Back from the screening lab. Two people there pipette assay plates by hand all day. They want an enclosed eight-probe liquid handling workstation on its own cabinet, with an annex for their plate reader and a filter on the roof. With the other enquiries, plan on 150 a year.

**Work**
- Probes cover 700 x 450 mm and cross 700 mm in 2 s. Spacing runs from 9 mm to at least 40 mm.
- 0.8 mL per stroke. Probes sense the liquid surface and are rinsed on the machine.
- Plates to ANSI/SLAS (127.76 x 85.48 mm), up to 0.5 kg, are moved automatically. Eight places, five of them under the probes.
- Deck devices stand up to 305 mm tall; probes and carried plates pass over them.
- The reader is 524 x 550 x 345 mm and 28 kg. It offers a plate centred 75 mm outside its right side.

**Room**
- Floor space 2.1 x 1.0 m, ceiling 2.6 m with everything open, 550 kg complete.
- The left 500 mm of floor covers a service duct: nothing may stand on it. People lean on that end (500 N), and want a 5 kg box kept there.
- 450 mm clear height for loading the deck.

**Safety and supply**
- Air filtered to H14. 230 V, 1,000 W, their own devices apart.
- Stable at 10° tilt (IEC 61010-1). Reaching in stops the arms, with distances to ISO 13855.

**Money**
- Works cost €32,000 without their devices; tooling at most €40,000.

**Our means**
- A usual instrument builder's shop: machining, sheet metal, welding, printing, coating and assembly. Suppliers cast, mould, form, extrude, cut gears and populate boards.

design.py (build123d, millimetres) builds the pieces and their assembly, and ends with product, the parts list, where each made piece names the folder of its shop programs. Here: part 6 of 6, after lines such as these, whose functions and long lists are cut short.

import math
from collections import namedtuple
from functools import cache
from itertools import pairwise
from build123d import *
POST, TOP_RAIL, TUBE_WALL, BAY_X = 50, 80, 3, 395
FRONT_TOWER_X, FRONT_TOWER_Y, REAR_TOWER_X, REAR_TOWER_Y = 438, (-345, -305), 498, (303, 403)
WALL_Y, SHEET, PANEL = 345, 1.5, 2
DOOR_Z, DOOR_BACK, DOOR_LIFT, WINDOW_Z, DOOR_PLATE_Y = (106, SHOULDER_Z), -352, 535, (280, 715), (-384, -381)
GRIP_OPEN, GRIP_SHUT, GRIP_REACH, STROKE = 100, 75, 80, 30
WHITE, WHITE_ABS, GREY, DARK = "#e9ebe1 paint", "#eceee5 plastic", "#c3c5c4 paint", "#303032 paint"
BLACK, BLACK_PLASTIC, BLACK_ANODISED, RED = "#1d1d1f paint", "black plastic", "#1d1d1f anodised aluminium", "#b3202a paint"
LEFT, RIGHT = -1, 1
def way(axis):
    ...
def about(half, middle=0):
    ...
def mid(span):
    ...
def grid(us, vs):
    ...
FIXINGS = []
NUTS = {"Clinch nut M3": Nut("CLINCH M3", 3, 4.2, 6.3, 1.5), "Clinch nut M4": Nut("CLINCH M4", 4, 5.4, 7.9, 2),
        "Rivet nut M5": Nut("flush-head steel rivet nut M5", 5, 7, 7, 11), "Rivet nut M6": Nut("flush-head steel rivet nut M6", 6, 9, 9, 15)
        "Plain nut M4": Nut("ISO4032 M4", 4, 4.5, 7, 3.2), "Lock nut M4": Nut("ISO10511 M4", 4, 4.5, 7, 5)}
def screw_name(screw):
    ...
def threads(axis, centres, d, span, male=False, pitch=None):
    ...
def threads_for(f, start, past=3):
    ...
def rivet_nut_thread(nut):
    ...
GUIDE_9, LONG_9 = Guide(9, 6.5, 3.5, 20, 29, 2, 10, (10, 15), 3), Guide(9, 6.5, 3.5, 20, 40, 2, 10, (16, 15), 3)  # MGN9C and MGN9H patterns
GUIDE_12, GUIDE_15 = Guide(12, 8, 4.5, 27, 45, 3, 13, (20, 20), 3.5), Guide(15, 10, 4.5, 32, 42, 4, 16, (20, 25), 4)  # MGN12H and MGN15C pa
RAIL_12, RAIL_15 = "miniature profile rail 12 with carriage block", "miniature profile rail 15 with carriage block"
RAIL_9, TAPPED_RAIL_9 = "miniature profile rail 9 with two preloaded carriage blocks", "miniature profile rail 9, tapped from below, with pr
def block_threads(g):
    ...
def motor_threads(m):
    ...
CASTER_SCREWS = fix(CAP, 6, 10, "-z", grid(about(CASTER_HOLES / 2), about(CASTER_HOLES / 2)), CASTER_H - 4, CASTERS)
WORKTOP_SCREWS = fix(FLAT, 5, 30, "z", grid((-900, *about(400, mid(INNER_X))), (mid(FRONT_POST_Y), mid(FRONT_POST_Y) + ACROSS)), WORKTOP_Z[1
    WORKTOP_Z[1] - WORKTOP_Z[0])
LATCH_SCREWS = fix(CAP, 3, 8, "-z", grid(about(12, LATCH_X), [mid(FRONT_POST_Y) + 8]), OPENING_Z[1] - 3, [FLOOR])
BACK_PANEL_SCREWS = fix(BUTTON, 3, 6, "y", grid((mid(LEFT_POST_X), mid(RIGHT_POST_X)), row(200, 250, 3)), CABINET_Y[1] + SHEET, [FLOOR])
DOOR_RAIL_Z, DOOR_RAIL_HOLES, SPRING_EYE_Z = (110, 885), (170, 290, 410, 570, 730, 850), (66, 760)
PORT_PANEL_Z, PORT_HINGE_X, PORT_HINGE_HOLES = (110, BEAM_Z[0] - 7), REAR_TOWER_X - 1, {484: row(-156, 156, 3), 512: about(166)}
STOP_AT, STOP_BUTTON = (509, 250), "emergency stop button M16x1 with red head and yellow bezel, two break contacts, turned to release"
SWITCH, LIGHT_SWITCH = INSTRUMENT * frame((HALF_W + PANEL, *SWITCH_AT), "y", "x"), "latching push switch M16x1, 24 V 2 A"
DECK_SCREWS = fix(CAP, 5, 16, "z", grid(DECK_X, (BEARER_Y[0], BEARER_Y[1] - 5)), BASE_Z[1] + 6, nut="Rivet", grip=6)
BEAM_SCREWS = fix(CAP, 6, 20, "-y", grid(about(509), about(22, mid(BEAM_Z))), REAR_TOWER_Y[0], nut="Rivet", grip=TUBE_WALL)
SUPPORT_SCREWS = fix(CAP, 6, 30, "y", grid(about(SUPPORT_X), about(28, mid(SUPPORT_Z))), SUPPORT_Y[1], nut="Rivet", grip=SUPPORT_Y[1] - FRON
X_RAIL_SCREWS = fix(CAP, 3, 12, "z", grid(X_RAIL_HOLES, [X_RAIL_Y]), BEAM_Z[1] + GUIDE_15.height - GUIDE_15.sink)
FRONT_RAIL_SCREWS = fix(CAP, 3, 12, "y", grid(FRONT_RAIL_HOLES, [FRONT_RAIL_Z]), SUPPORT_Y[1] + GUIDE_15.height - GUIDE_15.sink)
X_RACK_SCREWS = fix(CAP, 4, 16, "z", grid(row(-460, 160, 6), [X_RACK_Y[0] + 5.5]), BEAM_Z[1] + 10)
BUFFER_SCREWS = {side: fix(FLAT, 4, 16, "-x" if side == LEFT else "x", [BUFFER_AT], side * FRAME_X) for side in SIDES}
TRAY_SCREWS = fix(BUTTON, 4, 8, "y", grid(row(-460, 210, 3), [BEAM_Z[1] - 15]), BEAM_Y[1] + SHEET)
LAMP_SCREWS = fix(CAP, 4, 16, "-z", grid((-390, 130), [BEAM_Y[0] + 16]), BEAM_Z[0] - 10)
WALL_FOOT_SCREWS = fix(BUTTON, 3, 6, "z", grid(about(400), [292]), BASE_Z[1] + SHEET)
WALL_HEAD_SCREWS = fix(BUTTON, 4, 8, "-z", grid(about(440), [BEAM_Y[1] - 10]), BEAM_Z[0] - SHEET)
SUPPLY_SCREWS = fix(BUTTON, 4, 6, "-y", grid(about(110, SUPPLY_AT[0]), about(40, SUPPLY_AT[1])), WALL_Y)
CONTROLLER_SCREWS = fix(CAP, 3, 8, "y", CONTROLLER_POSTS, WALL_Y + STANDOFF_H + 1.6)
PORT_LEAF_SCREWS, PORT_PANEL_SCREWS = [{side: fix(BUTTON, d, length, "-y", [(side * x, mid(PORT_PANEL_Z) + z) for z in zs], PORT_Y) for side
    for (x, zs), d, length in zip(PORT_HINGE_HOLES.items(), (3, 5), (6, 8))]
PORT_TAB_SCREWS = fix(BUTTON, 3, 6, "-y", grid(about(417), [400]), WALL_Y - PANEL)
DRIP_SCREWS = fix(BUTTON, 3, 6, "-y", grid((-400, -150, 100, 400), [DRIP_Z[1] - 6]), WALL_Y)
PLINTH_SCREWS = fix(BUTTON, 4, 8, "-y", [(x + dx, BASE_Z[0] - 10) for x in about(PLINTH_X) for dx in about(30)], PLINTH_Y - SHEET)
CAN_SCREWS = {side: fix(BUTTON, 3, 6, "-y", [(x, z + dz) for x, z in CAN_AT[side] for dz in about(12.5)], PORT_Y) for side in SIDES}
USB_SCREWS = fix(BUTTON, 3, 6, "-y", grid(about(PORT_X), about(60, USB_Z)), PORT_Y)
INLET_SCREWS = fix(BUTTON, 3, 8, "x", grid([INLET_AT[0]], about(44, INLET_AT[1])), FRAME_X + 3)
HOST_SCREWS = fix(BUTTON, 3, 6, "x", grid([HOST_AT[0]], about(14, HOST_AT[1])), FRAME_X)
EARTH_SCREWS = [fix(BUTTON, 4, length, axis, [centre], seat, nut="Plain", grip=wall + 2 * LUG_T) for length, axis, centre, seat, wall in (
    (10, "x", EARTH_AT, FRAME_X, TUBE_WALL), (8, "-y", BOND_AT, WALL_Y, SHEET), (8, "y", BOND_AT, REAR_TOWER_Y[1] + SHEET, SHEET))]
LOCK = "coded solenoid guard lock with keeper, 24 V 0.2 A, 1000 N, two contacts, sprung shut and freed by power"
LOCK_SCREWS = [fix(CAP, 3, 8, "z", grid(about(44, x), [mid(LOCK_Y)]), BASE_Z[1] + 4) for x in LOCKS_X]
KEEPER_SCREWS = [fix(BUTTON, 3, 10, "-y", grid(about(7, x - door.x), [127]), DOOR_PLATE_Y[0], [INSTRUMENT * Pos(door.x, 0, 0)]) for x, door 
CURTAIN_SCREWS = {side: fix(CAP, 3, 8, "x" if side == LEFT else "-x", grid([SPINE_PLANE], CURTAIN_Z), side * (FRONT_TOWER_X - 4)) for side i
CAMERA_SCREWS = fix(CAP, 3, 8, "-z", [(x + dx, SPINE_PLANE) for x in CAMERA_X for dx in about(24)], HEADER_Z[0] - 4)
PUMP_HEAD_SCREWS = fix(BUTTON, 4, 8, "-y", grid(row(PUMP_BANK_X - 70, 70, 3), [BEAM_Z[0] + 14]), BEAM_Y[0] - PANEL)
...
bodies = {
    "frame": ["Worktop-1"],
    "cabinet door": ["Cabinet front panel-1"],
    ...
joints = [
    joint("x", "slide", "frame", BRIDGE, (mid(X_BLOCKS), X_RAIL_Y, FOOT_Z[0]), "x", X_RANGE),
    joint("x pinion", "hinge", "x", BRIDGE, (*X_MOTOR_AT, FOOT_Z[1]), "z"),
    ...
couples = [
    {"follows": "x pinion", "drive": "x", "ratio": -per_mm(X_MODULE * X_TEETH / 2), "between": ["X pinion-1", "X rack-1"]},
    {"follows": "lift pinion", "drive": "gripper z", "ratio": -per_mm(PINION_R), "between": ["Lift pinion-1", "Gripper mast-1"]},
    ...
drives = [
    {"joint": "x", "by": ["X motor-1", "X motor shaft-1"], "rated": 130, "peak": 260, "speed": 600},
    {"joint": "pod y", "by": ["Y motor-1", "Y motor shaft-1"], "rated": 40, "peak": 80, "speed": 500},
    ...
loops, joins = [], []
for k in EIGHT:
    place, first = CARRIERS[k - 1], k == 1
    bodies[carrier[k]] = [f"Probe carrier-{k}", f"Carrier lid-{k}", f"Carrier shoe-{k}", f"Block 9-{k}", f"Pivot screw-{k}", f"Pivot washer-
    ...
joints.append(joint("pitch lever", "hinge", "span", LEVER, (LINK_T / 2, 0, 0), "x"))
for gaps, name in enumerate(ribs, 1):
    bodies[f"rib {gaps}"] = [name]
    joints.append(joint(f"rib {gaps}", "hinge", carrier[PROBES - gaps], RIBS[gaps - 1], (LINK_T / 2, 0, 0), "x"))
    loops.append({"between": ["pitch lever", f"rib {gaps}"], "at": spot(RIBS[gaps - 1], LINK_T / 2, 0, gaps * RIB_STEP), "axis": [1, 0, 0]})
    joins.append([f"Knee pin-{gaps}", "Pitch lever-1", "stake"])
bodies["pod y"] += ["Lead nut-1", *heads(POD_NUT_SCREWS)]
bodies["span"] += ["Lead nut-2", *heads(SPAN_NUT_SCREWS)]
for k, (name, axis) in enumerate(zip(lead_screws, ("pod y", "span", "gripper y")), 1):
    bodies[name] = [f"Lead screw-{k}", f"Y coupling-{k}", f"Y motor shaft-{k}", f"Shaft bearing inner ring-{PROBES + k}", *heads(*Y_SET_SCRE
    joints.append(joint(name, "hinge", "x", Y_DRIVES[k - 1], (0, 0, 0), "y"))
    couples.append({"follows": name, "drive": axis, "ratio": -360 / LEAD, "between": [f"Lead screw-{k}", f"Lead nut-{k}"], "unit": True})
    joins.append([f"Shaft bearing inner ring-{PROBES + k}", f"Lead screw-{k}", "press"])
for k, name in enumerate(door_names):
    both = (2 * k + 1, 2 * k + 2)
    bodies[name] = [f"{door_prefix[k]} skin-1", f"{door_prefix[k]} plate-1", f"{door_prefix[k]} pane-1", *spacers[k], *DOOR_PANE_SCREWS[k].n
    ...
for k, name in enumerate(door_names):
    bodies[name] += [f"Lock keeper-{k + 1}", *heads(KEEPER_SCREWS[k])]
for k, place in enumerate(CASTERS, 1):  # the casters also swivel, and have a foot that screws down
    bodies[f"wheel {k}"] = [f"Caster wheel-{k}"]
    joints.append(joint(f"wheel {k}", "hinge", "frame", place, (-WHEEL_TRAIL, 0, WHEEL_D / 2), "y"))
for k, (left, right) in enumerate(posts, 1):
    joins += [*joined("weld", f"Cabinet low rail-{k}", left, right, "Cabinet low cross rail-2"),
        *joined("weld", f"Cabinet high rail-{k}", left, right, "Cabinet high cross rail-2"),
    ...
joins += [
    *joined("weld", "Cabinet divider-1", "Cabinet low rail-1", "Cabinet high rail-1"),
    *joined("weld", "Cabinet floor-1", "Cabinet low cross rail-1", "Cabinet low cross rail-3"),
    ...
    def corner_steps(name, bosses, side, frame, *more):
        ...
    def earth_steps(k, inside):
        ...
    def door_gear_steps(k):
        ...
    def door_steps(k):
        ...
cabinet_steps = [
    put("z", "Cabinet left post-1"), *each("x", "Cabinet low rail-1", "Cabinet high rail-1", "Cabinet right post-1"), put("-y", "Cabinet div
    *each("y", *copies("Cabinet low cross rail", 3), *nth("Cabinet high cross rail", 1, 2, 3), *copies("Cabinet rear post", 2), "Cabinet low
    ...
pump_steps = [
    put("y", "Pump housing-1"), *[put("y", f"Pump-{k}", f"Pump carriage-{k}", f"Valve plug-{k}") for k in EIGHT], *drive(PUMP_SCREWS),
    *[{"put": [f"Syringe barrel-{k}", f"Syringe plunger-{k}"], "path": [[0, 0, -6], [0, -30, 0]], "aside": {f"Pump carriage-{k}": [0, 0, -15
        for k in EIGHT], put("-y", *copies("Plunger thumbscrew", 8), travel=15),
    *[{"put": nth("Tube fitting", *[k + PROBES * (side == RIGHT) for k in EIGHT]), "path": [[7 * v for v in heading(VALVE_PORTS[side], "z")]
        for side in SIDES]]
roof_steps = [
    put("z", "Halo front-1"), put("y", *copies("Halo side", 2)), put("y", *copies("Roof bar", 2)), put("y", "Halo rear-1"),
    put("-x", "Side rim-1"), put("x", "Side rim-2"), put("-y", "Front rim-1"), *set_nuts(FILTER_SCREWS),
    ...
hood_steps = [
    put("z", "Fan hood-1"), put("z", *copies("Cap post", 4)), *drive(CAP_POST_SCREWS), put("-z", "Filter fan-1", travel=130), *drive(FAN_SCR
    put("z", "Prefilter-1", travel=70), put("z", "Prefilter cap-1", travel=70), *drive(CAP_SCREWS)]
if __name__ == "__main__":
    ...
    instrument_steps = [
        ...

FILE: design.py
        *group("electronics", "y", put("y", "Rear wall-1"), *earth_steps(1, "y"), put("-y", *controller_posts, travel=15),
            put("y", "Controller board-1"), put("y", "Power supply-1"), *drive(CONTROLLER_SCREWS, SUPPLY_SCREWS), travel=130), *drive(WALL_FOOT_SCREWS, WALL_HEAD_SCREWS),
        *group("tray", "y", put("z", "Drip tray-1"), put("z", "Tray drain-1")), *drive(DRIP_SCREWS), put("-z", "Deck lamp-1"), *drive(LAMP_SCREWS),
        *group("left ports", "-y", put("y", "Left port panel-1"), put("y", "Port hinge-1"), *drive(PORT_LEAF_SCREWS[LEFT]),
            put("y", *nth("CAN socket", 1, 2, 3, 4, 5), "USB hub-1"), *drive(CAN_SCREWS[LEFT]),
            put("-y", *heads(USB_SCREWS)[:2], travel=9), travel=50),
        *group("right ports", "-y", put("y", "Right port panel-1"), put("y", "Port hinge-2"), *drive(PORT_LEAF_SCREWS[RIGHT]),
            put("y", *nth("CAN socket", 6, 7, 8, 9), "USB hub-2"), *drive(CAN_SCREWS[RIGHT]),
            put("-y", *heads(USB_SCREWS)[2:], travel=9), travel=50), *drive(*PORT_PANEL_SCREWS.values(), PORT_TAB_SCREWS),
        put("z", *copies("Deck plate", 7), travel=30), *drive_singly(DECK_SCREWS, (0, 0, 30)), *group("pump bank", "-y", *pump_steps, travel=115),
        *drive(PUMP_FOOT_SCREWS), *drive_singly(PUMP_HEAD_SCREWS, (0, -100, 0)), put("-y", *copies("Valve cover", 2)), *drive(VALVE_COVER_SCREWS),
        {"put": ["Thermal cycler-1"], "path": [[0, 0, 5], [0, -800, 0]]}, put("z", *copies("Positioner stand", 5)), *drive(STAND_SCREWS),
        put("z", *copies("Positioner nest", 5)), *drive(NEST_SCREWS), put("z", *copies("Microplate", 9), "Tip box-1", travel=20),

        *group("wash", "z", put("z", "Wash station-1"), put("z", *copies("Wash station sleeve", 2), travel=20), put("y", "Drain barb-1"), travel=30), *drive(WASH_SCREWS),
        *[{"put": [name], "path": [[0, 0, 160], [0, -800, 0]]} for name in ("Tube rack scanner-1", "Shaker-1", "Tip waste box-1")],
        *group("back", "y", put("y", "Back cover-1"), *earth_steps(2, "-y"), travel=110), *drive(BACK_SCREWS), put("-x", "Left side panel-1", travel=80),
        put("x", "Right side panel-1", travel=80), *drive(SIDE_SCREWS[LEFT], SIDE_SCREWS[RIGHT], frame=0),
        *group("right window", "x", put("x", "Right window frame-1"), put("-x", "Side pane-1"), *drive(SIDE_PANE_SCREWS[0]), *set_nuts(SIDE_PANE_SCREWS[0])),
        put("-x", "Window frame-1"), *drive(FRAME_SCREWS[LEFT], FRAME_SCREWS[RIGHT], frame=0), put("x", "Light switch-1", "Light switch button-1", travel=30),
        *group("halo", "z", *roof_steps, travel=240), put("z", *heads(HALO_SIDE_SCREWS, HALO_FRONT_SCREWS), travel=250),
        put("z", *copies("Roof pane", 2)), *drive(ROOF_PANE_SCREWS),
        *group("housing", "z", put("z", "Filter housing-1"), *[{"put": f.nuts, "path": [list(way(f.axis) * -6), [0, 0, 40]]} for f in HOOD_SCREWS],
            put("z", "Fan lead gland-1", travel=150), put("-z", "Gland nut-1")),
        put("z", "HEPA filter-1", travel=140), put("z", *copies("Filter clamp", 2), travel=140), put("z", *heads(FILTER_SCREWS), travel=150),
        *group("hood", "z", *hood_steps), *drive(*HOOD_SCREWS),
        *door_gear_steps(0), put("-y", "Sill-1", travel=100), *drive(SILL_SCREWS[0]), *door_steps(0)]
    annex_steps = [
        put("z", "Annex bearer-1"), put("y", *nth("Base tie", 4, 5)), put("y", "Annex bearer-2"), *set_nuts(ANNEX_FLOOR_SCREWS),
        put("-z", *nth("Foot pad", 5, 6, 7, 8)), *each("-y", "Left front tower-2", "Annex front post-1", "Annex sill tube-1", "Annex header-1"),
        *set_nuts(SPRING_FOOT_SCREWS[1]), put("z", "Door lock-2"), *drive(LOCK_SCREWS[1]),
        put("y", "Left rear tower-2", "Annex rear post-1"), put("z", *nth("Top side rail", 3, 4)), put("z", *copies("Annex top rail", 2)),
        put("-z", *nth("Foot lock nut", 5, 6, 7, 8)), put("-z", *nth("Levelling foot", 5, 6, 7, 8)),
        put("x", "Annex floor-1", travel=600), *drive(ANNEX_FLOOR_SCREWS), *corner_steps("Left corner cover-2", (4, 5, 6), LEFT, 1),
        put("x", "Plate reader-1", travel=560),
        put("y", "Annex back cover-1"), *drive(ANNEX_BACK_SCREWS), put("-x", "Left side panel-2", travel=80), *drive(SIDE_SCREWS[LEFT], frame=1),
        *group("annex window", "-x", put("x", "Window frame-2"), put("x", "Side pane-2"), *drive(SIDE_PANE_SCREWS[1]), *set_nuts(SIDE_PANE_SCREWS[1])),
        *drive(FRAME_SCREWS[LEFT], frame=1),
        put("z", "Annex roof strip-1"), put("z", "Annex roof pane-1"), *drive(ANNEX_ROOF_SCREWS), *door_gear_steps(1), put("-y", "Annex sill-1", travel=100),
        *drive(SILL_SCREWS[1]), *door_steps(1)]

    def all_eight(name, value):
        return {f"{name} {k}": value for k in EIGHT}

    product = {
        "name": "Eight-probe liquid handling workstation: a Cartesian pipetting robot with plate gripper",
        "yearly": 150,
        "pieces": {
            "Cabinet left post": {"folder": "cabinet_left_post", "material": "mild steel S235", "finish": WHITE},
            "Cabinet right post": {"folder": "cabinet_right_post", "material": "mild steel S235", "finish": WHITE},
            "Cabinet rear post": {"folder": "cabinet_rear_post", "material": "mild steel S235", "finish": WHITE},
            "Cabinet divider": {"folder": "cabinet_divider", "material": "mild steel S235", "finish": WHITE},
            "Cabinet low rail": {"folder": "cabinet_low_rail", "material": "mild steel S235", "finish": WHITE},
            "Cabinet high rail": {"folder": "cabinet_high_rail", "material": "mild steel S235", "finish": WHITE},
            "Cabinet low cross rail": {"folder": "cabinet_low_cross_rail", "material": "mild steel S235", "finish": WHITE},
            "Cabinet high cross rail": {"folder": "cabinet_high_cross_rail", "material": "mild steel S235", "finish": WHITE},
            "Bracket upright": {"folder": "bracket_upright", "material": "mild steel S235", "finish": WHITE},
            "Bracket arm": {"folder": "bracket_arm", "material": "mild steel S235", "finish": WHITE},
            "Bracket strut": {"folder": "bracket_strut", "material": "mild steel S235", "finish": WHITE},
            "Bracket shelf": {"folder": "bracket_shelf", "material": "steel DC01", "finish": WHITE},
            "Caster pad": {"folder": "caster_pad", "material": "mild steel S235", "finish": WHITE},
            "Cabinet floor": {"folder": "cabinet_floor", "material": "steel DC01", "finish": WHITE},
            "Cabinet left panel": {"folder": "cabinet_left_panel", "material": "steel DC01", "finish": WHITE},
            "Cabinet right panel": {"folder": "cabinet_right_panel", "material": "steel DC01", "finish": WHITE},
            "Cabinet front panel": {"folder": "cabinet_front_panel", "material": "steel DC01", "finish": WHITE},
            "Panel pivot": {"bought": "shoulder screw 6 x 5, M5 x 6, with nylon patch", "finish": "steel", "grams": 4, "threads": threads("z", [(0, 0)], 5, (0, -6), True)},
            "Panel washer": {"bought": "nylon spacer washer 12 x 6.2 x 3", "finish": "white plastic", "grams": 0.3},
            "Push latch": {"bought": "magnetic push latch, 20 N", "finish": "white plastic", "grams": 20},
            "Cabinet back panel": {"folder": "cabinet_back_panel", "material": "steel DC01", "finish": WHITE},
            "Worktop": {"folder": "worktop", "material": "phenolic laminate", "finish": "#4b4b46 plastic"},
            "Caster": {"bought": "levelling caster 63 mm, 250 kg", "finish": "#6d6f6c paint", "grams": 900},
            "Caster wheel": {"bought": "levelling caster 63 mm, 250 kg", "finish": "dark grey plastic", "grams": 100},
            "Waste bin": {"bought": "waste bin 25 l with lid", "finish": "#b01e28 plastic", "grams": 1800, "material": "HDPE"},
            "Container": {"bought": "carboy 10 l, polypropylene", "finish": "white plastic", "grams": 900, "material": "PP"},
            "Dip tube": {"bought": "stainless dip tube 10 x 370 with inlet filter and eight-way manifold head", "finish": "steel", "grams": 240},
            "Quick coupling": {"bought": "quick coupling M10x1, polypropylene", "finish": "white plastic", "grams": 6, "material": "PP",
                "threads": threads("z", [(0, 0)], 10, (0, -6), True, 1)},
            "Left front tower": {"folder": "left_front_tower", "material": "mild steel S235", "finish": WHITE},
            "Right front tower": {"folder": "right_front_tower", "material": "mild steel S235", "finish": WHITE},
            "Left rear tower": {"folder": "left_rear_tower", "material": "mild steel S235", "finish": GREY},
            "Right rear tower": {"folder": "right_rear_tower", "material": "mild steel S235", "finish": GREY},
            "Front bearer": {"folder": "front_bearer", "material": "mild steel S235", "finish": WHITE},
            "Rear bearer": {"folder": "rear_bearer", "material": "mild steel S235", "finish": WHITE},
            "Base tie": {"folder": "base_tie", "material": "mild steel S235", "finish": WHITE},
            "Sill tube": {"folder": "sill_tube", "material": "mild steel S235", "finish": WHITE},
            "Header": {"folder": "header", "material": "mild steel S235", "finish": WHITE},
            "Top side rail": {"folder": "top_side_rail", "material": "mild steel S235", "finish": GREY},
            "Top rear rail": {"folder": "top_rear_rail", "material": "mild steel S235", "finish": GREY},
            "Foot pad": {"folder": "foot_pad", "material": "mild steel S235", "finish": WHITE},
            "Plinth lug": {"folder": "plinth_lug", "material": "mild steel S235", "finish": WHITE},
            "Plinth": {"folder": "plinth", "material": "steel DC01", "finish": DARK},
            "Levelling foot": {"bought": "levelling foot M10 x 50 with non-slip rubber sole", "finish": "steel", "grams": 110,
                "threads": threads("z", [(0, 0)], 10, (12, 45), True)},
            "Foot lock nut": {"bought": "ISO4035 M10"},
            "Deck plate": {"folder": "deck_plate", "material": "aluminium 6061-T6", "finish": "#3a3a3c anodised aluminium"},
            "X beam": {"folder": "x_beam", "material": "aluminium 6063-T6", "finish": "aluminium"},
            "Front X support": {"folder": "front_x_support", "material": "aluminium 6061-T6", "finish": "aluminium"},
            "Support shim": {"bought": "laminated peel shim 2 mm, stainless", "finish": "steel", "grams": 50},
            "X rail": {"bought": RAIL_15, "finish": "steel", "grams": 1080},
            "Front X rail": {"bought": RAIL_15, "finish": "steel", "grams": 940},
            "X rack": {"folder": "x_rack", "material": "steel C45", "finish": "blackened steel"},
            "X buffer": {"bought": "cellular polyurethane stop buffer 30 x 63 with M4 insert", "finish": BLACK_PLASTIC, "grams": 28, "threads": threads("z", [(0, 0)], 4, (0, 15))},
            "X home sensor": {"bought": "inductive proximity switch M8x1, 24 V, with lock nut", "finish": "steel", "grams": 14, "threads": threads("z", [(0, 0)], 8, (0, -15), True, 1)},
            "Chain tray": {"folder": "chain_tray", "material": "steel DC01", "finish": WHITE},
            "Drip tray": {"folder": "drip_tray", "material": "aluminium 5052-H32", "finish": WHITE},
            "Tray drain": {"bought": "flanged hose spigot 6.5, stainless steel", "finish": "steel", "grams": 5},
            "Deck lamp": {"bought": "LED strip lamp 24 V 8 W", "finish": "white plastic", "grams": 130},
            "Rear wall": {"folder": "rear_wall", "material": "steel DC01", "finish": WHITE},
            "Power supply": {"bought": "power supply 100-240 V to 24 V 40 A 1000 W, with fan, fuse and terminal cover", "finish": "aluminium", "grams": 1950,
                "threads": threads_for(SUPPLY_SCREWS, SHEET)},
            "Controller board": {"folder": "controller_board", "material": "FR4", "finish": "green plastic"},
            "Left port panel": {"folder": "left_port_panel", "material": "aluminium 5052-H32", "finish": WHITE},
            "Right port panel": {"folder": "right_port_panel", "material": "aluminium 5052-H32", "finish": WHITE},
            "Port hinge": {"bought": "aluminium piano hinge 368 mm, one leaf cranked and tapped M3", "finish": "aluminium", "grams": 160,
                "threads": threads("y", [(x, z) for x, zs in list(PORT_HINGE_HOLES.items())[:1] for z in zs], 3, (REAR_TOWER_Y[0], REAR_TOWER_Y[0] + PANEL))},
            "CAN socket": {"bought": "D-sub 9 panel socket with M3 inserts", "finish": BLACK_PLASTIC, "grams": 8,
                "threads": threads("y", grid([0], about(12.5)), 3, (0, 6))},
            "USB hub": {"bought": "powered USB hub, 7 sockets, 24 V", "finish": BLACK_PLASTIC, "grams": 90, "threads": threads("y", grid([0], about(60)), 3, (0, 7))},
            "Mains inlet": {"bought": "IEC 60320 C14 inlet with filter and 10 A 250 V circuit breaker switch", "finish": BLACK_PLASTIC, "grams": 110},
            "Host socket": {"bought": "USB type B panel socket", "finish": "blue plastic", "grams": 12, "threads": threads_for(HOST_SCREWS, TUBE_WALL)},
            "Earth lock washer": {"bought": "serrated lock washer DIN 6798 A M4", "finish": "zinc steel", "grams": 0.2},
            "Earth lug": {"bought": "crimp ring terminal M4, tinned copper", "finish": "steel", "grams": 1},
            "Large cable bush": {"bought": "nylon snap bushing for a 17 mm hole", "finish": BLACK_PLASTIC, "grams": 1},
            "Light switch": {"bought": LIGHT_SWITCH, "finish": BLACK_PLASTIC, "grams": 11, "threads": threads("z", [(0, 0)], 16, (0, -8), True, 1)},
            "Light switch button": {"bought": LIGHT_SWITCH, "finish": "white plastic", "grams": 1},
            "Stop button": {"bought": STOP_BUTTON, "finish": "#c8141e plastic", "grams": 20, "threads": threads("z", [(0, 0)], 16, (0, -9), True, 1)},
            "Stop button nut": {"bought": STOP_BUTTON, "finish": BLACK_PLASTIC, "grams": 1, "threads": threads("z", [(0, 0)], 16, (0, 3), pitch=1)},
            "Light curtain": {"bought": "safety light curtain bar 24 V, two OSSD outputs", "finish": BLACK_PLASTIC, "grams": 450},
            "Deck camera": {"bought": "USB camera 5 V", "finish": BLACK_PLASTIC, "grams": 60},
            "Pump housing": {"folder": "pump_housing", "material": "steel DC01", "finish": "#c9cfdb paint"},
            "Valve cover": {"folder": "valve_cover", "material": "aluminium 5052-H32", "finish": "#c9cfdb paint"},
            "Pump": {"bought": PUMP, "finish": BLACK, "grams": 900,
                "threads": threads("y", PUMP_HOLES, 3, (0, 7)) + threads("z", [(0, SYRINGE_Y)], PORT_THREAD[0], (VALVE_Z - 16, VALVE_Z - 10), pitch=PORT_THREAD[1])
                    + [{"male": False, "d": PORT_THREAD[0], "pitch": PORT_THREAD[1], "from": spot(port, 0, 0, 0), "to": spot(port, 0, 0, -6)} for port in VALVE_PORTS.values()]},
            "Tube fitting": {"bought": "flangeless tube nut 1/4-28 UNF with ferrule, PEEK", "finish": "white plastic", "grams": 1,
                "threads": threads("z", [(0, 0)], PORT_THREAD[0], (2, -5.5), True, PORT_THREAD[1])},
            "Pump carriage": {"bought": PUMP, "finish": "steel", "grams": 25, "threads": threads("y", [(0, PLUNGER_Z)], 3, (SYRINGE_Y + 3, 0))},
            "Valve plug": {"bought": PUMP, "finish": "white plastic", "grams": 6},
            "Syringe barrel": {"bought": "glass syringe 1 ml with PTFE-tipped plunger", "finish": "clear", "grams": 5, "material": "glass",
                "threads": threads("z", [(0, 0)], PORT_THREAD[0], (0, 5.5), True, PORT_THREAD[1])},
            "Syringe plunger": {"bought": "glass syringe 1 ml with PTFE-tipped plunger", "finish": "steel", "grams": 6},
            "Plunger thumbscrew": {"bought": "knurled thumbscrew M3 x 12", "finish": "steel", "grams": 3, "threads": threads("y", [(0, 0)], 3, (0, 12), True)},
            "Positioner stand": {"folder": "positioner_stand", "material": "aluminium 6063-T6", "finish": "#c6c8c4 anodised aluminium"},
            "Positioner nest": {"folder": "positioner_nest", "material": "aluminium 6061-T6", "finish": "#c6c8c4 anodised aluminium"},
            "Microplate": {"bought": "microplate, 96 wells", "finish": "#d5d8d2 plastic", "grams": 60, "material": "PS", "prop": True},
            "Tip box": {"bought": "lidded box of 96 pipette tips", "finish": "#b9bdb6 plastic", "grams": 150, "material": "PP", "prop": True},
            "Wash station": {"folder": "wash_station", "material": "PP", "finish": "white plastic"},
            "Wash station sleeve": {"bought": "stainless compression limiter 8 x 5.5 x 15", "finish": "steel", "grams": 2},
            "Drain barb": {"bought": "barbed hose connector 9 to 6, brass, nickel-plated", "finish": "steel", "grams": 6},
            "Thermal cycler": {"bought": "on-deck thermal cycler", "finish": "#4d4b4c plastic", "grams": 9000},
            "Tube rack scanner": {"bought": "on-deck tube rack scanner", "finish": "#25901c plastic", "grams": 6000},
            "Shaker": {"bought": "on-deck orbital shaker", "finish": "#25901c plastic", "grams": 2200},
            "Tip waste box": {"bought": "sharps box 3 l", "finish": "#8f1f2a plastic", "grams": 300, "material": "PP"},
            "Left corner cover": {"folder": "left_corner_cover", "material": "ABS", "finish": WHITE_ABS},
            "Right corner cover": {"folder": "right_corner_cover", "material": "ABS", "finish": WHITE_ABS},
            "Cover boss": {"folder": "cover_boss", "material": "ABS", "finish": WHITE_ABS},
            "Left side panel": {"folder": "left_side_panel", "material": "steel DC01", "finish": WHITE},
            "Right side panel": {"folder": "right_side_panel", "material": "steel DC01", "finish": WHITE},
            "Window frame": {"folder": "window_frame", "material": "aluminium 5052-H32", "finish": RED},
            "Right window frame": {"folder": "right_window_frame", "material": "aluminium 5052-H32", "finish": RED},
            "Side pane": {"folder": "side_pane", "material": "PC", "finish": "clear"},
            "Sill": {"folder": "sill", "material": "steel DC01", "finish": WHITE},
            "Back cover": {"folder": "back_cover", "material": "steel DC01", "finish": WHITE},
            "Door skin": {"folder": "door_skin", "material": "ABS", "finish": WHITE_ABS},
            "Annex door skin": {"folder": "annex_door_skin", "material": "ABS", "finish": WHITE_ABS},
            "Door plate": {"folder": "door_plate", "material": "aluminium 5052-H32", "finish": WHITE},
            "Annex door plate": {"folder": "annex_door_plate", "material": "aluminium 5052-H32", "finish": WHITE},
            "Door pane": {"folder": "door_pane", "material": "PC", "finish": "clear"},
            "Annex door pane": {"folder": "annex_door_pane", "material": "PC", "finish": "clear"},
            "Skin spacer": {"bought": "aluminium spacer 10 x 4.5 x 9", "finish": "aluminium", "grams": 1.5},
            "Door slide bar": {"folder": "door_slide_bar", "material": "aluminium 6061-T6", "finish": "aluminium"},
            "Door rail": {"bought": RAIL_15, "finish": "steel", "grams": 820},
            "Gas spring cylinder": {"bought": GAS_SPRING, "finish": BLACK, "grams": 330},
            "Gas spring rod": {"bought": GAS_SPRING, "finish": "chrome", "grams": 270,
                "threads": threads("y", [(0, SPRING_EYE_Z[1])], 5, (DOOR_PLATE_Y[1] - SPRING_Y, -6))},
            "Halo front": {"folder": "halo_front", "material": "aluminium 5052-H32", "finish": WHITE},
            "Halo rear": {"folder": "halo_rear", "material": "aluminium 5052-H32", "finish": WHITE},
            "Halo side": {"folder": "halo_side", "material": "aluminium 5052-H32", "finish": WHITE},
            "Front rim": {"folder": "front_rim", "material": "aluminium 6063-T6", "finish": WHITE},
            "Side rim": {"folder": "side_rim", "material": "aluminium 6063-T6", "finish": WHITE},
            "Roof bar": {"folder": "roof_bar", "material": "aluminium 6063-T6", "finish": WHITE},
            "Halo front pane": {"folder": "halo_front_pane", "material": "acrylic", "finish": "clear"},
            "Front glazing tape": {"bought": GLAZING_TAPE, "finish": "grey plastic", "grams": 15, "material": "foam"},
            "Halo side pane": {"folder": "halo_side_pane", "material": "acrylic", "finish": "clear"},
            "Side glazing tape": {"bought": GLAZING_TAPE, "finish": "grey plastic", "grams": 11, "material": "foam"},
            "Roof pane": {"folder": "roof_pane", "material": "acrylic", "finish": "clear"},
            "Front status light": {"bought": "RGB LED light bar 24 V 6 W, self-adhesive, 1030 mm", "finish": "white plastic", "grams": 90},
            "Side status light": {"bought": "RGB LED light bar 24 V 4 W, self-adhesive, 720 mm", "finish": "white plastic", "grams": 60},
            "Filter housing": {"folder": "filter_housing", "material": "aluminium 5052-H32", "finish": WHITE},
            "HEPA filter": {"bought": "HEPA H14 filter cell 550 x 590 x 70 with gasket", "finish": "white plastic", "grams": 3500},
            "Filter clamp": {"folder": "filter_clamp", "material": "aluminium 5052-H32", "finish": "aluminium"},
            "Fan lead gland": {"bought": "cable gland M12x1.5, IP68, for 3 to 6.5 mm", "finish": BLACK_PLASTIC, "grams": 4,
                "threads": threads("z", [(0, 0)], 12, (0, -8), True, 1.5)},
            "Gland nut": {"bought": "ISO4035 M12x1.5"},
            "Fan hood": {"folder": "fan_hood", "material": "aluminium 5052-H32", "finish": WHITE},
            "Filter fan": {"bought": "centrifugal fan 225 mm, 24 V 24 W", "finish": BLACK_PLASTIC, "grams": 1400, "threads": threads_for(FAN_SCREWS, PANEL, 2)},
            "Cap post": {"bought": "spacer post M4 x 60, tapped both ends", "finish": "aluminium", "grams": 9,
                "threads": threads("z", [(0, 0)], 4, (0, 10)) + threads("z", [(0, 0)], 4, (60, 50))},
            "Prefilter": {"bought": "G4 prefilter pad 440 x 460 x 20", "finish": "#8b8d88 plastic", "grams": 250},
            "Prefilter cap": {"folder": "prefilter_cap", "material": "aluminium 5052-H32", "finish": WHITE},
            "Annex front post": {"folder": "annex_front_post", "material": "mild steel S235", "finish": WHITE},
            "Annex rear post": {"folder": "annex_rear_post", "material": "mild steel S235", "finish": GREY},
            "Annex bearer": {"folder": "annex_bearer", "material": "mild steel S235", "finish": WHITE},
            "Annex sill tube": {"folder": "annex_sill_tube", "material": "mild steel S235", "finish": WHITE},
            "Annex header": {"folder": "annex_header", "material": "mild steel S235", "finish": WHITE},
            "Annex top rail": {"folder": "annex_top_rail", "material": "mild steel S235", "finish": GREY},
            "Annex floor": {"folder": "annex_floor", "material": "aluminium 5052-H32", "finish": GREY},
            "Annex sill": {"folder": "annex_sill", "material": "steel DC01", "finish": WHITE},
            "Annex back cover": {"folder": "annex_back_cover", "material": "steel DC01", "finish": WHITE},
            "Annex roof strip": {"folder": "annex_roof_strip", "material": "aluminium 5052-H32", "finish": WHITE},
            "Annex roof pane": {"folder": "annex_roof_pane", "material": "acrylic", "finish": "clear"},
            "Tie plate": {"folder": "tie_plate", "material": "steel DC01", "finish": WHITE},
            "Door lock": {"bought": LOCK, "finish": BLACK_PLASTIC, "grams": 180},
            "Lock keeper": {"bought": LOCK, "finish": "aluminium", "grams": 58, "threads": threads_for(KEEPER_SCREWS[0], 3)},
            "Plate reader": {"bought": "microplate reader", "finish": "#14106e plastic", "grams": 28000},
            "Bridge foot": {"folder": "bridge_foot", "material": "aluminium 6061-T6", "finish": "aluminium"},
            "Chain bracket": {"folder": "chain_bracket", "material": "steel DC01", "finish": "zinc steel"},
            "Bridge rear plate": {"folder": "bridge_rear_plate", "material": "aluminium 6061-T6", "finish": "aluminium"},
            "Bridge front plate": {"folder": "bridge_front_plate", "material": "aluminium 6061-T6", "finish": "aluminium"},
            "Bridge spine": {"folder": "bridge_spine", "material": "aluminium 6061-T6", "finish": "aluminium"},
            "Bridge flange": {"folder": "bridge_flange", "material": "aluminium 6061-T6", "finish": "aluminium"},
            "Dowel": {"bought": "ISO2338 4x16"},
            "Chain shelf": {"folder": "chain_shelf", "material": "aluminium 6061-T6", "finish": "aluminium"},
            "Block 15": {"bought": RAIL_15, "finish": "steel", "grams": 59, "threads": block_threads(GUIDE_15)},
            "X motor": {"bought": X_GEARMOTOR, "finish": BLACK, "grams": 620},
            "X motor shaft": {"bought": X_GEARMOTOR, "finish": "steel", "grams": 15},
            "X pinion": {"folder": "x_pinion", "material": "steel C45", "finish": "blackened steel"},
            "Z motor": {"bought": Z_GEARMOTOR, "finish": "steel", "grams": 70, "threads": motor_threads(Z_MOTOR)},
            "Z motor shaft": {"bought": Z_GEARMOTOR, "finish": "steel", "grams": 3},
            "Y motor": {"bought": Y_GEARMOTOR, "finish": BLACK, "grams": 230, "threads": motor_threads(Y_MOTOR)},
            "Y motor shaft": {"bought": Y_GEARMOTOR, "finish": "steel", "grams": 5},
            "Z coupling": {"bought": "set-screw shaft coupling, bores 3 and 6", "finish": "aluminium", "grams": 6,
                "threads": [t for y, bore in zip(SET_SCREW_Y, (SHAFT_END, Z_MOTOR.shaft)) for t in threads("x", [(y, 0)], 3, (bore / 2, COUPLING_D / 2))]},
            "Y coupling": {"bought": "set-screw shaft coupling, bores 4 and 4", "finish": "aluminium", "grams": 6,
                "threads": threads("x", grid(SET_SCREW_Y, [0]), 3, (2, 7))},
            "Z shaft": {"folder": "z_shaft", "material": "stainless steel 303", "finish": "steel"},
            "Lead screw": {"bought": LEAD_SCREW, "finish": "steel", "grams": 200},
            "Shaft bearing outer ring": {"bought": "BEARING 684"},
            "Shaft bearing inner ring": {"bought": "BEARING 684"},
            "Pod rail": {"bought": RAIL_9, "finish": "steel", "grams": 210},
            "Block 9": {"bought": RAIL_9, "finish": "steel", "grams": 16, "threads": block_threads(GUIDE_9)},
            "Gripper Y rail": {"bought": RAIL_12, "finish": "steel", "grams": 340},
            "Bridge left cover": {"folder": "bridge_left_cover", "material": "aluminium 5052-H32", "finish": "#d4d6d2 paint"},
            "Bridge right cover": {"folder": "bridge_right_cover", "material": "aluminium 5052-H32", "finish": "#d4d6d2 paint"},
            "Bridge nose cover": {"folder": "bridge_nose_cover", "material": "aluminium 5052-H32", "finish": DARK},
            "Board panel": {"folder": "board_panel", "material": "steel DC01", "finish": "zinc steel"},
            "Tube holder": {"folder": "tube_holder", "material": "acetal (POM)", "finish": "white plastic"},
            "Holder spacer": {"bought": "aluminium spacer 8 x 3.4 x 12", "finish": "aluminium", "grams": 1.3},
            "Driver board": {"folder": "driver_board", "material": "FR4", "finish": "green plastic"},
            "Standoff": {"bought": "STANDOFF M3x8"},
            "Probe carrier": {"folder": "probe_carrier", "material": "acetal (POM)", "finish": BLACK_PLASTIC},
            "Carrier lid": {"folder": "carrier_lid", "material": "stainless steel 304", "finish": "steel"},
            "Carrier shoe": {"folder": "carrier_shoe", "material": "aluminium 6061-T6", "finish": "aluminium"},
            "Probe rack": {"folder": "probe_rack", "material": "aluminium 6063-T6", "finish": BLACK_ANODISED,
                "threads": threads("z", [(0, 0)], 4, (RACK_Z[0], RACK_Z[0] + RACK_THREAD)) + threads("z", [(0, 0)], 4, (RACK_Z[1], RACK_Z[1] - RACK_THREAD))},
            "Probe pinion": {"folder": "probe_pinion", "material": "brass C360", "finish": "brass"},
            "Rack cap": {"folder": "rack_cap", "material": "aluminium 6061-T6", "finish": BLACK_ANODISED, "threads": threads("z", [(0, 0)], 4, (-1.2, -9.5), True)},
            "Tip holder": {"folder": "tip_holder", "material": "acetal (POM)", "finish": "#d9771c plastic",
                "threads": threads("z", [(0, 0)], 4, (0, -10)) + threads("z", [(0, 0)], 5, (-HOLDER_L, 13 - HOLDER_L))},
            "Holder stud": {"bought": "hollow stainless stud M4 x 16, bore 2.3", "finish": "steel", "grams": 1, "threads": threads("z", [(0, 0)], 4, (0, 16), True)},
            "Contact washer": {"bought": "gold-plated brass washer 4.1 x 1.7 x 0.5", "finish": "brass", "grams": 0.05},
            "Tip collar": {"folder": "tip_collar", "material": "stainless steel 303", "finish": "steel", "threads": threads("z", [(0, 0)], 5, (0.9, TIP_SEAT - 4), True)},
            "Fixed tip": {"bought": "fixed pipetting tip, PTFE-lined stainless, bore 0.8", "finish": "steel", "grams": 2},
            "Pitch lever": {"folder": "pitch_lever", "material": "stainless steel 304", "finish": "steel"},
            **{f"Pitch rib {gaps}": {"folder": f"pitch_rib_{gaps}", "material": "stainless steel 304", "finish": "steel"} for gaps in EIGHT[:-1]},
            "Knee pin": {"folder": "knee_pin", "material": "phosphor bronze", "finish": "bronze", "set": True},
            "Pivot screw": {"bought": "shoulder screw 4 x 3.15, M3 x 6, with nylon patch", "finish": "steel", "grams": 1.3,
                "threads": threads("x", [(0, 0)], 3, (PIVOT_X, PIVOT_X - 6), True)},
            "Pivot washer": {"bought": "acetal spacer washer 7 x 4.1 x 1.5", "finish": "white plastic", "grams": 0.05},
            "Lead nut": {"bought": LEAD_SCREW, "finish": BLACK_PLASTIC, "grams": 2, "material": "acetal (POM)"},
            "Block 12": {"bought": RAIL_12, "finish": "steel", "grams": 54, "threads": block_threads(GUIDE_12)},
            "Gripper sled": {"folder": "gripper_sled", "material": "aluminium 6061-T6", "finish": BLACK_ANODISED},
            "Lift motor plate": {"folder": "lift_motor_plate", "material": "aluminium 6061-T6", "finish": BLACK_ANODISED},
            "Lead bracket": {"folder": "lead_bracket", "material": "aluminium 5052-H32", "finish": BLACK_ANODISED},
            "Lift motor": {"bought": LIFT_GEARMOTOR, "finish": BLACK, "grams": 160, "threads": motor_threads(LIFT_MOTOR)},
            "Lift motor shaft": {"bought": LIFT_GEARMOTOR, "finish": "steel", "grams": 5},
            "Lift pinion": {"folder": "lift_pinion", "material": "brass C360", "finish": "brass"},
            "Gripper mast": {"folder": "gripper_mast", "material": "aluminium 6061-T6", "finish": BLACK_ANODISED},
            "Gripper Z rail": {"bought": RAIL_12, "finish": "steel", "grams": 200},
            "Wrist block": {"folder": "wrist_block", "material": "aluminium 6061-T6", "finish": BLACK_ANODISED},
            "Wrist bearing outer ring": {"bought": "BEARING 6800"},
            "Wrist bearing inner ring": {"bought": "BEARING 6800"},
            "Wrist spacer": {"folder": "wrist_spacer", "material": "aluminium 6061-T6", "finish": "aluminium"},
            "Wrist spindle": {"folder": "wrist_spindle", "material": "stainless steel 303", "finish": "steel"},
            "Wrist gear": {"bought": SPLIT_GEAR, "finish": "brass", "grams": 13, "threads": threads("y", WRIST_GEAR_SCREW.centres, 3, (5, 8))},
            "Wrist gear sprung half": {"bought": SPLIT_GEAR, "finish": "brass", "grams": 3},
            "Wrist home sensor": {"bought": "inductive proximity switch M5x0.5, 24 V, set with thread lock", "finish": "steel", "grams": 4,
                "threads": threads("z", [(0, 0)], 5, (0, 25), True, 0.5)},
            "Slip ring stator": {"bought": SLIP_RING, "finish": BLACK_PLASTIC, "grams": 3},
            "Slip ring rotor": {"bought": SLIP_RING, "finish": BLACK_PLASTIC, "grams": 1},
            "Small pinion": {"folder": "small_pinion", "material": "brass C360", "finish": "brass"},
            "Wrist motor plate": {"folder": "wrist_motor_plate", "material": "aluminium 5052-H32", "finish": BLACK_ANODISED},
            "Wrist motor": {"bought": WRIST_GEARMOTOR, "finish": "steel", "grams": 50, "threads": motor_threads(WRIST_MOTOR)},
            "Wrist motor shaft": {"bought": WRIST_GEARMOTOR, "finish": "steel", "grams": 3},
            "Wrist sleeve": {"folder": "wrist_sleeve", "material": "aluminium 6063-T6", "finish": BLACK_ANODISED},
            "Wrist lid": {"folder": "wrist_lid", "material": "aluminium 5052-H32", "finish": BLACK_ANODISED},
            "Small cable bush": {"bought": "nylon snap bushing for a 10 mm hole", "finish": BLACK_PLASTIC, "grams": 0.3},
            "Hand": {"folder": "hand", "material": "aluminium 6061-T6", "finish": BLACK_ANODISED},
            "Grip motor": {"bought": GRIP_GEARMOTOR, "finish": "steel", "grams": 48, "threads": motor_threads(GRIP_MOTOR)},
            "Grip motor shaft": {"bought": GRIP_GEARMOTOR, "finish": "steel", "grams": 2},
            "Jaw rail": {"bought": TAPPED_RAIL_9, "finish": "steel", "grams": 24,
                "threads": threads("z", [(x, 0) for x, y in JAW_RAIL_SCREWS.centres if y > 0], 3, (0, LONG_9.height))},
            "Jaw block": {"bought": TAPPED_RAIL_9, "finish": "steel", "grams": 26, "threads": block_threads(LONG_9)},
            "Jaw": {"folder": "jaw", "material": "aluminium 6061-T6", "finish": BLACK_ANODISED},
            "Hand sole": {"folder": "hand_sole", "material": "aluminium 5052-H32", "finish": BLACK_ANODISED},
            "Finger": {"folder": "finger", "material": "aluminium 7075-T6", "finish": BLACK_ANODISED},
            "Finger pad": {"folder": "finger_pad", "material": "rubber EPDM", "finish": "black rubber"},

            **{screw_name(f.screw): {"bought": f.screw} for f in FIXINGS},
            **{name: {"bought": nut.bought} for name, nut in NUTS.items() if not name.startswith("Rivet")},
            **{name: {"bought": nut.bought, "finish": "zinc steel", "grams": grams, "threads": threads("z", [(0, 0)], nut.d, rivet_nut_thread(nut))}
                for name, grams in (("Rivet nut M5", 1.5), ("Rivet nut M6", 3.6)) for nut in [NUTS[name]]},
        },
        "bodies": bodies, "joins": joins, "joints": joints, "loops": loops, "couples": couples, "drives": drives,
        "tools": [{"on": "Finger pad-2", "at": spot(WRIST, GRIP_OPEN / 2, -GRIP_REACH, mid(PAD_Z)), "payload_kg": 0.5},
                  {"on": "Fixed tip-1", "at": spot(CARRIERS[0], 0, 0, RACK_Z[0] - HOLDER_L - TIP_L), "payload_kg": 0.01}],
        "cables": cables,
        "order": [*cabinet_steps, *group("instrument", "z", *instrument_steps), *group("annex", "-x", *annex_steps), put("y", *copies("Tie plate", 2)),
            *drive(TIE_SCREWS)],
        "show": [
            {"move": {"x": -319.5, "pod y": 68.5, "wrist": 90}, "seconds": 0.8},
            {"move": all_eight("probe", -184), "seconds": 0.7},
            {"move": all_eight("plunger", 10), "seconds": 0.4},
            {"move": all_eight("probe", 0), "seconds": 0.7},
            {"move": {"x": -645.75, "pod y": 178.5, "wrist": 0}, "seconds": 0.7},
            {"move": all_eight("probe", -184), "seconds": 0.7},
            {"move": all_eight("plunger", 0), "seconds": 0.4},
            {"move": {**all_eight("probe", 0), **all_eight("valve", VALVE_TURN)}, "seconds": 0.7},
            {"move": {"x": -104, "pod y": -60, "span": 287, "gripper y": -320, "wrist": -90, **all_eight("plunger", 25)}, "seconds": 1.1},
            {"move": {"gripper z": -159}, "seconds": 0.8},
            {"move": {"grip": 8.75, "span": 140}, "seconds": 0.7},
            {"move": {"door": DOOR_LIFT}, "seconds": 0.8},  # only now that the drives stand still
        ],
        "spec": {"grams": 442000, "volts": 230, "watts": 1000},
    }
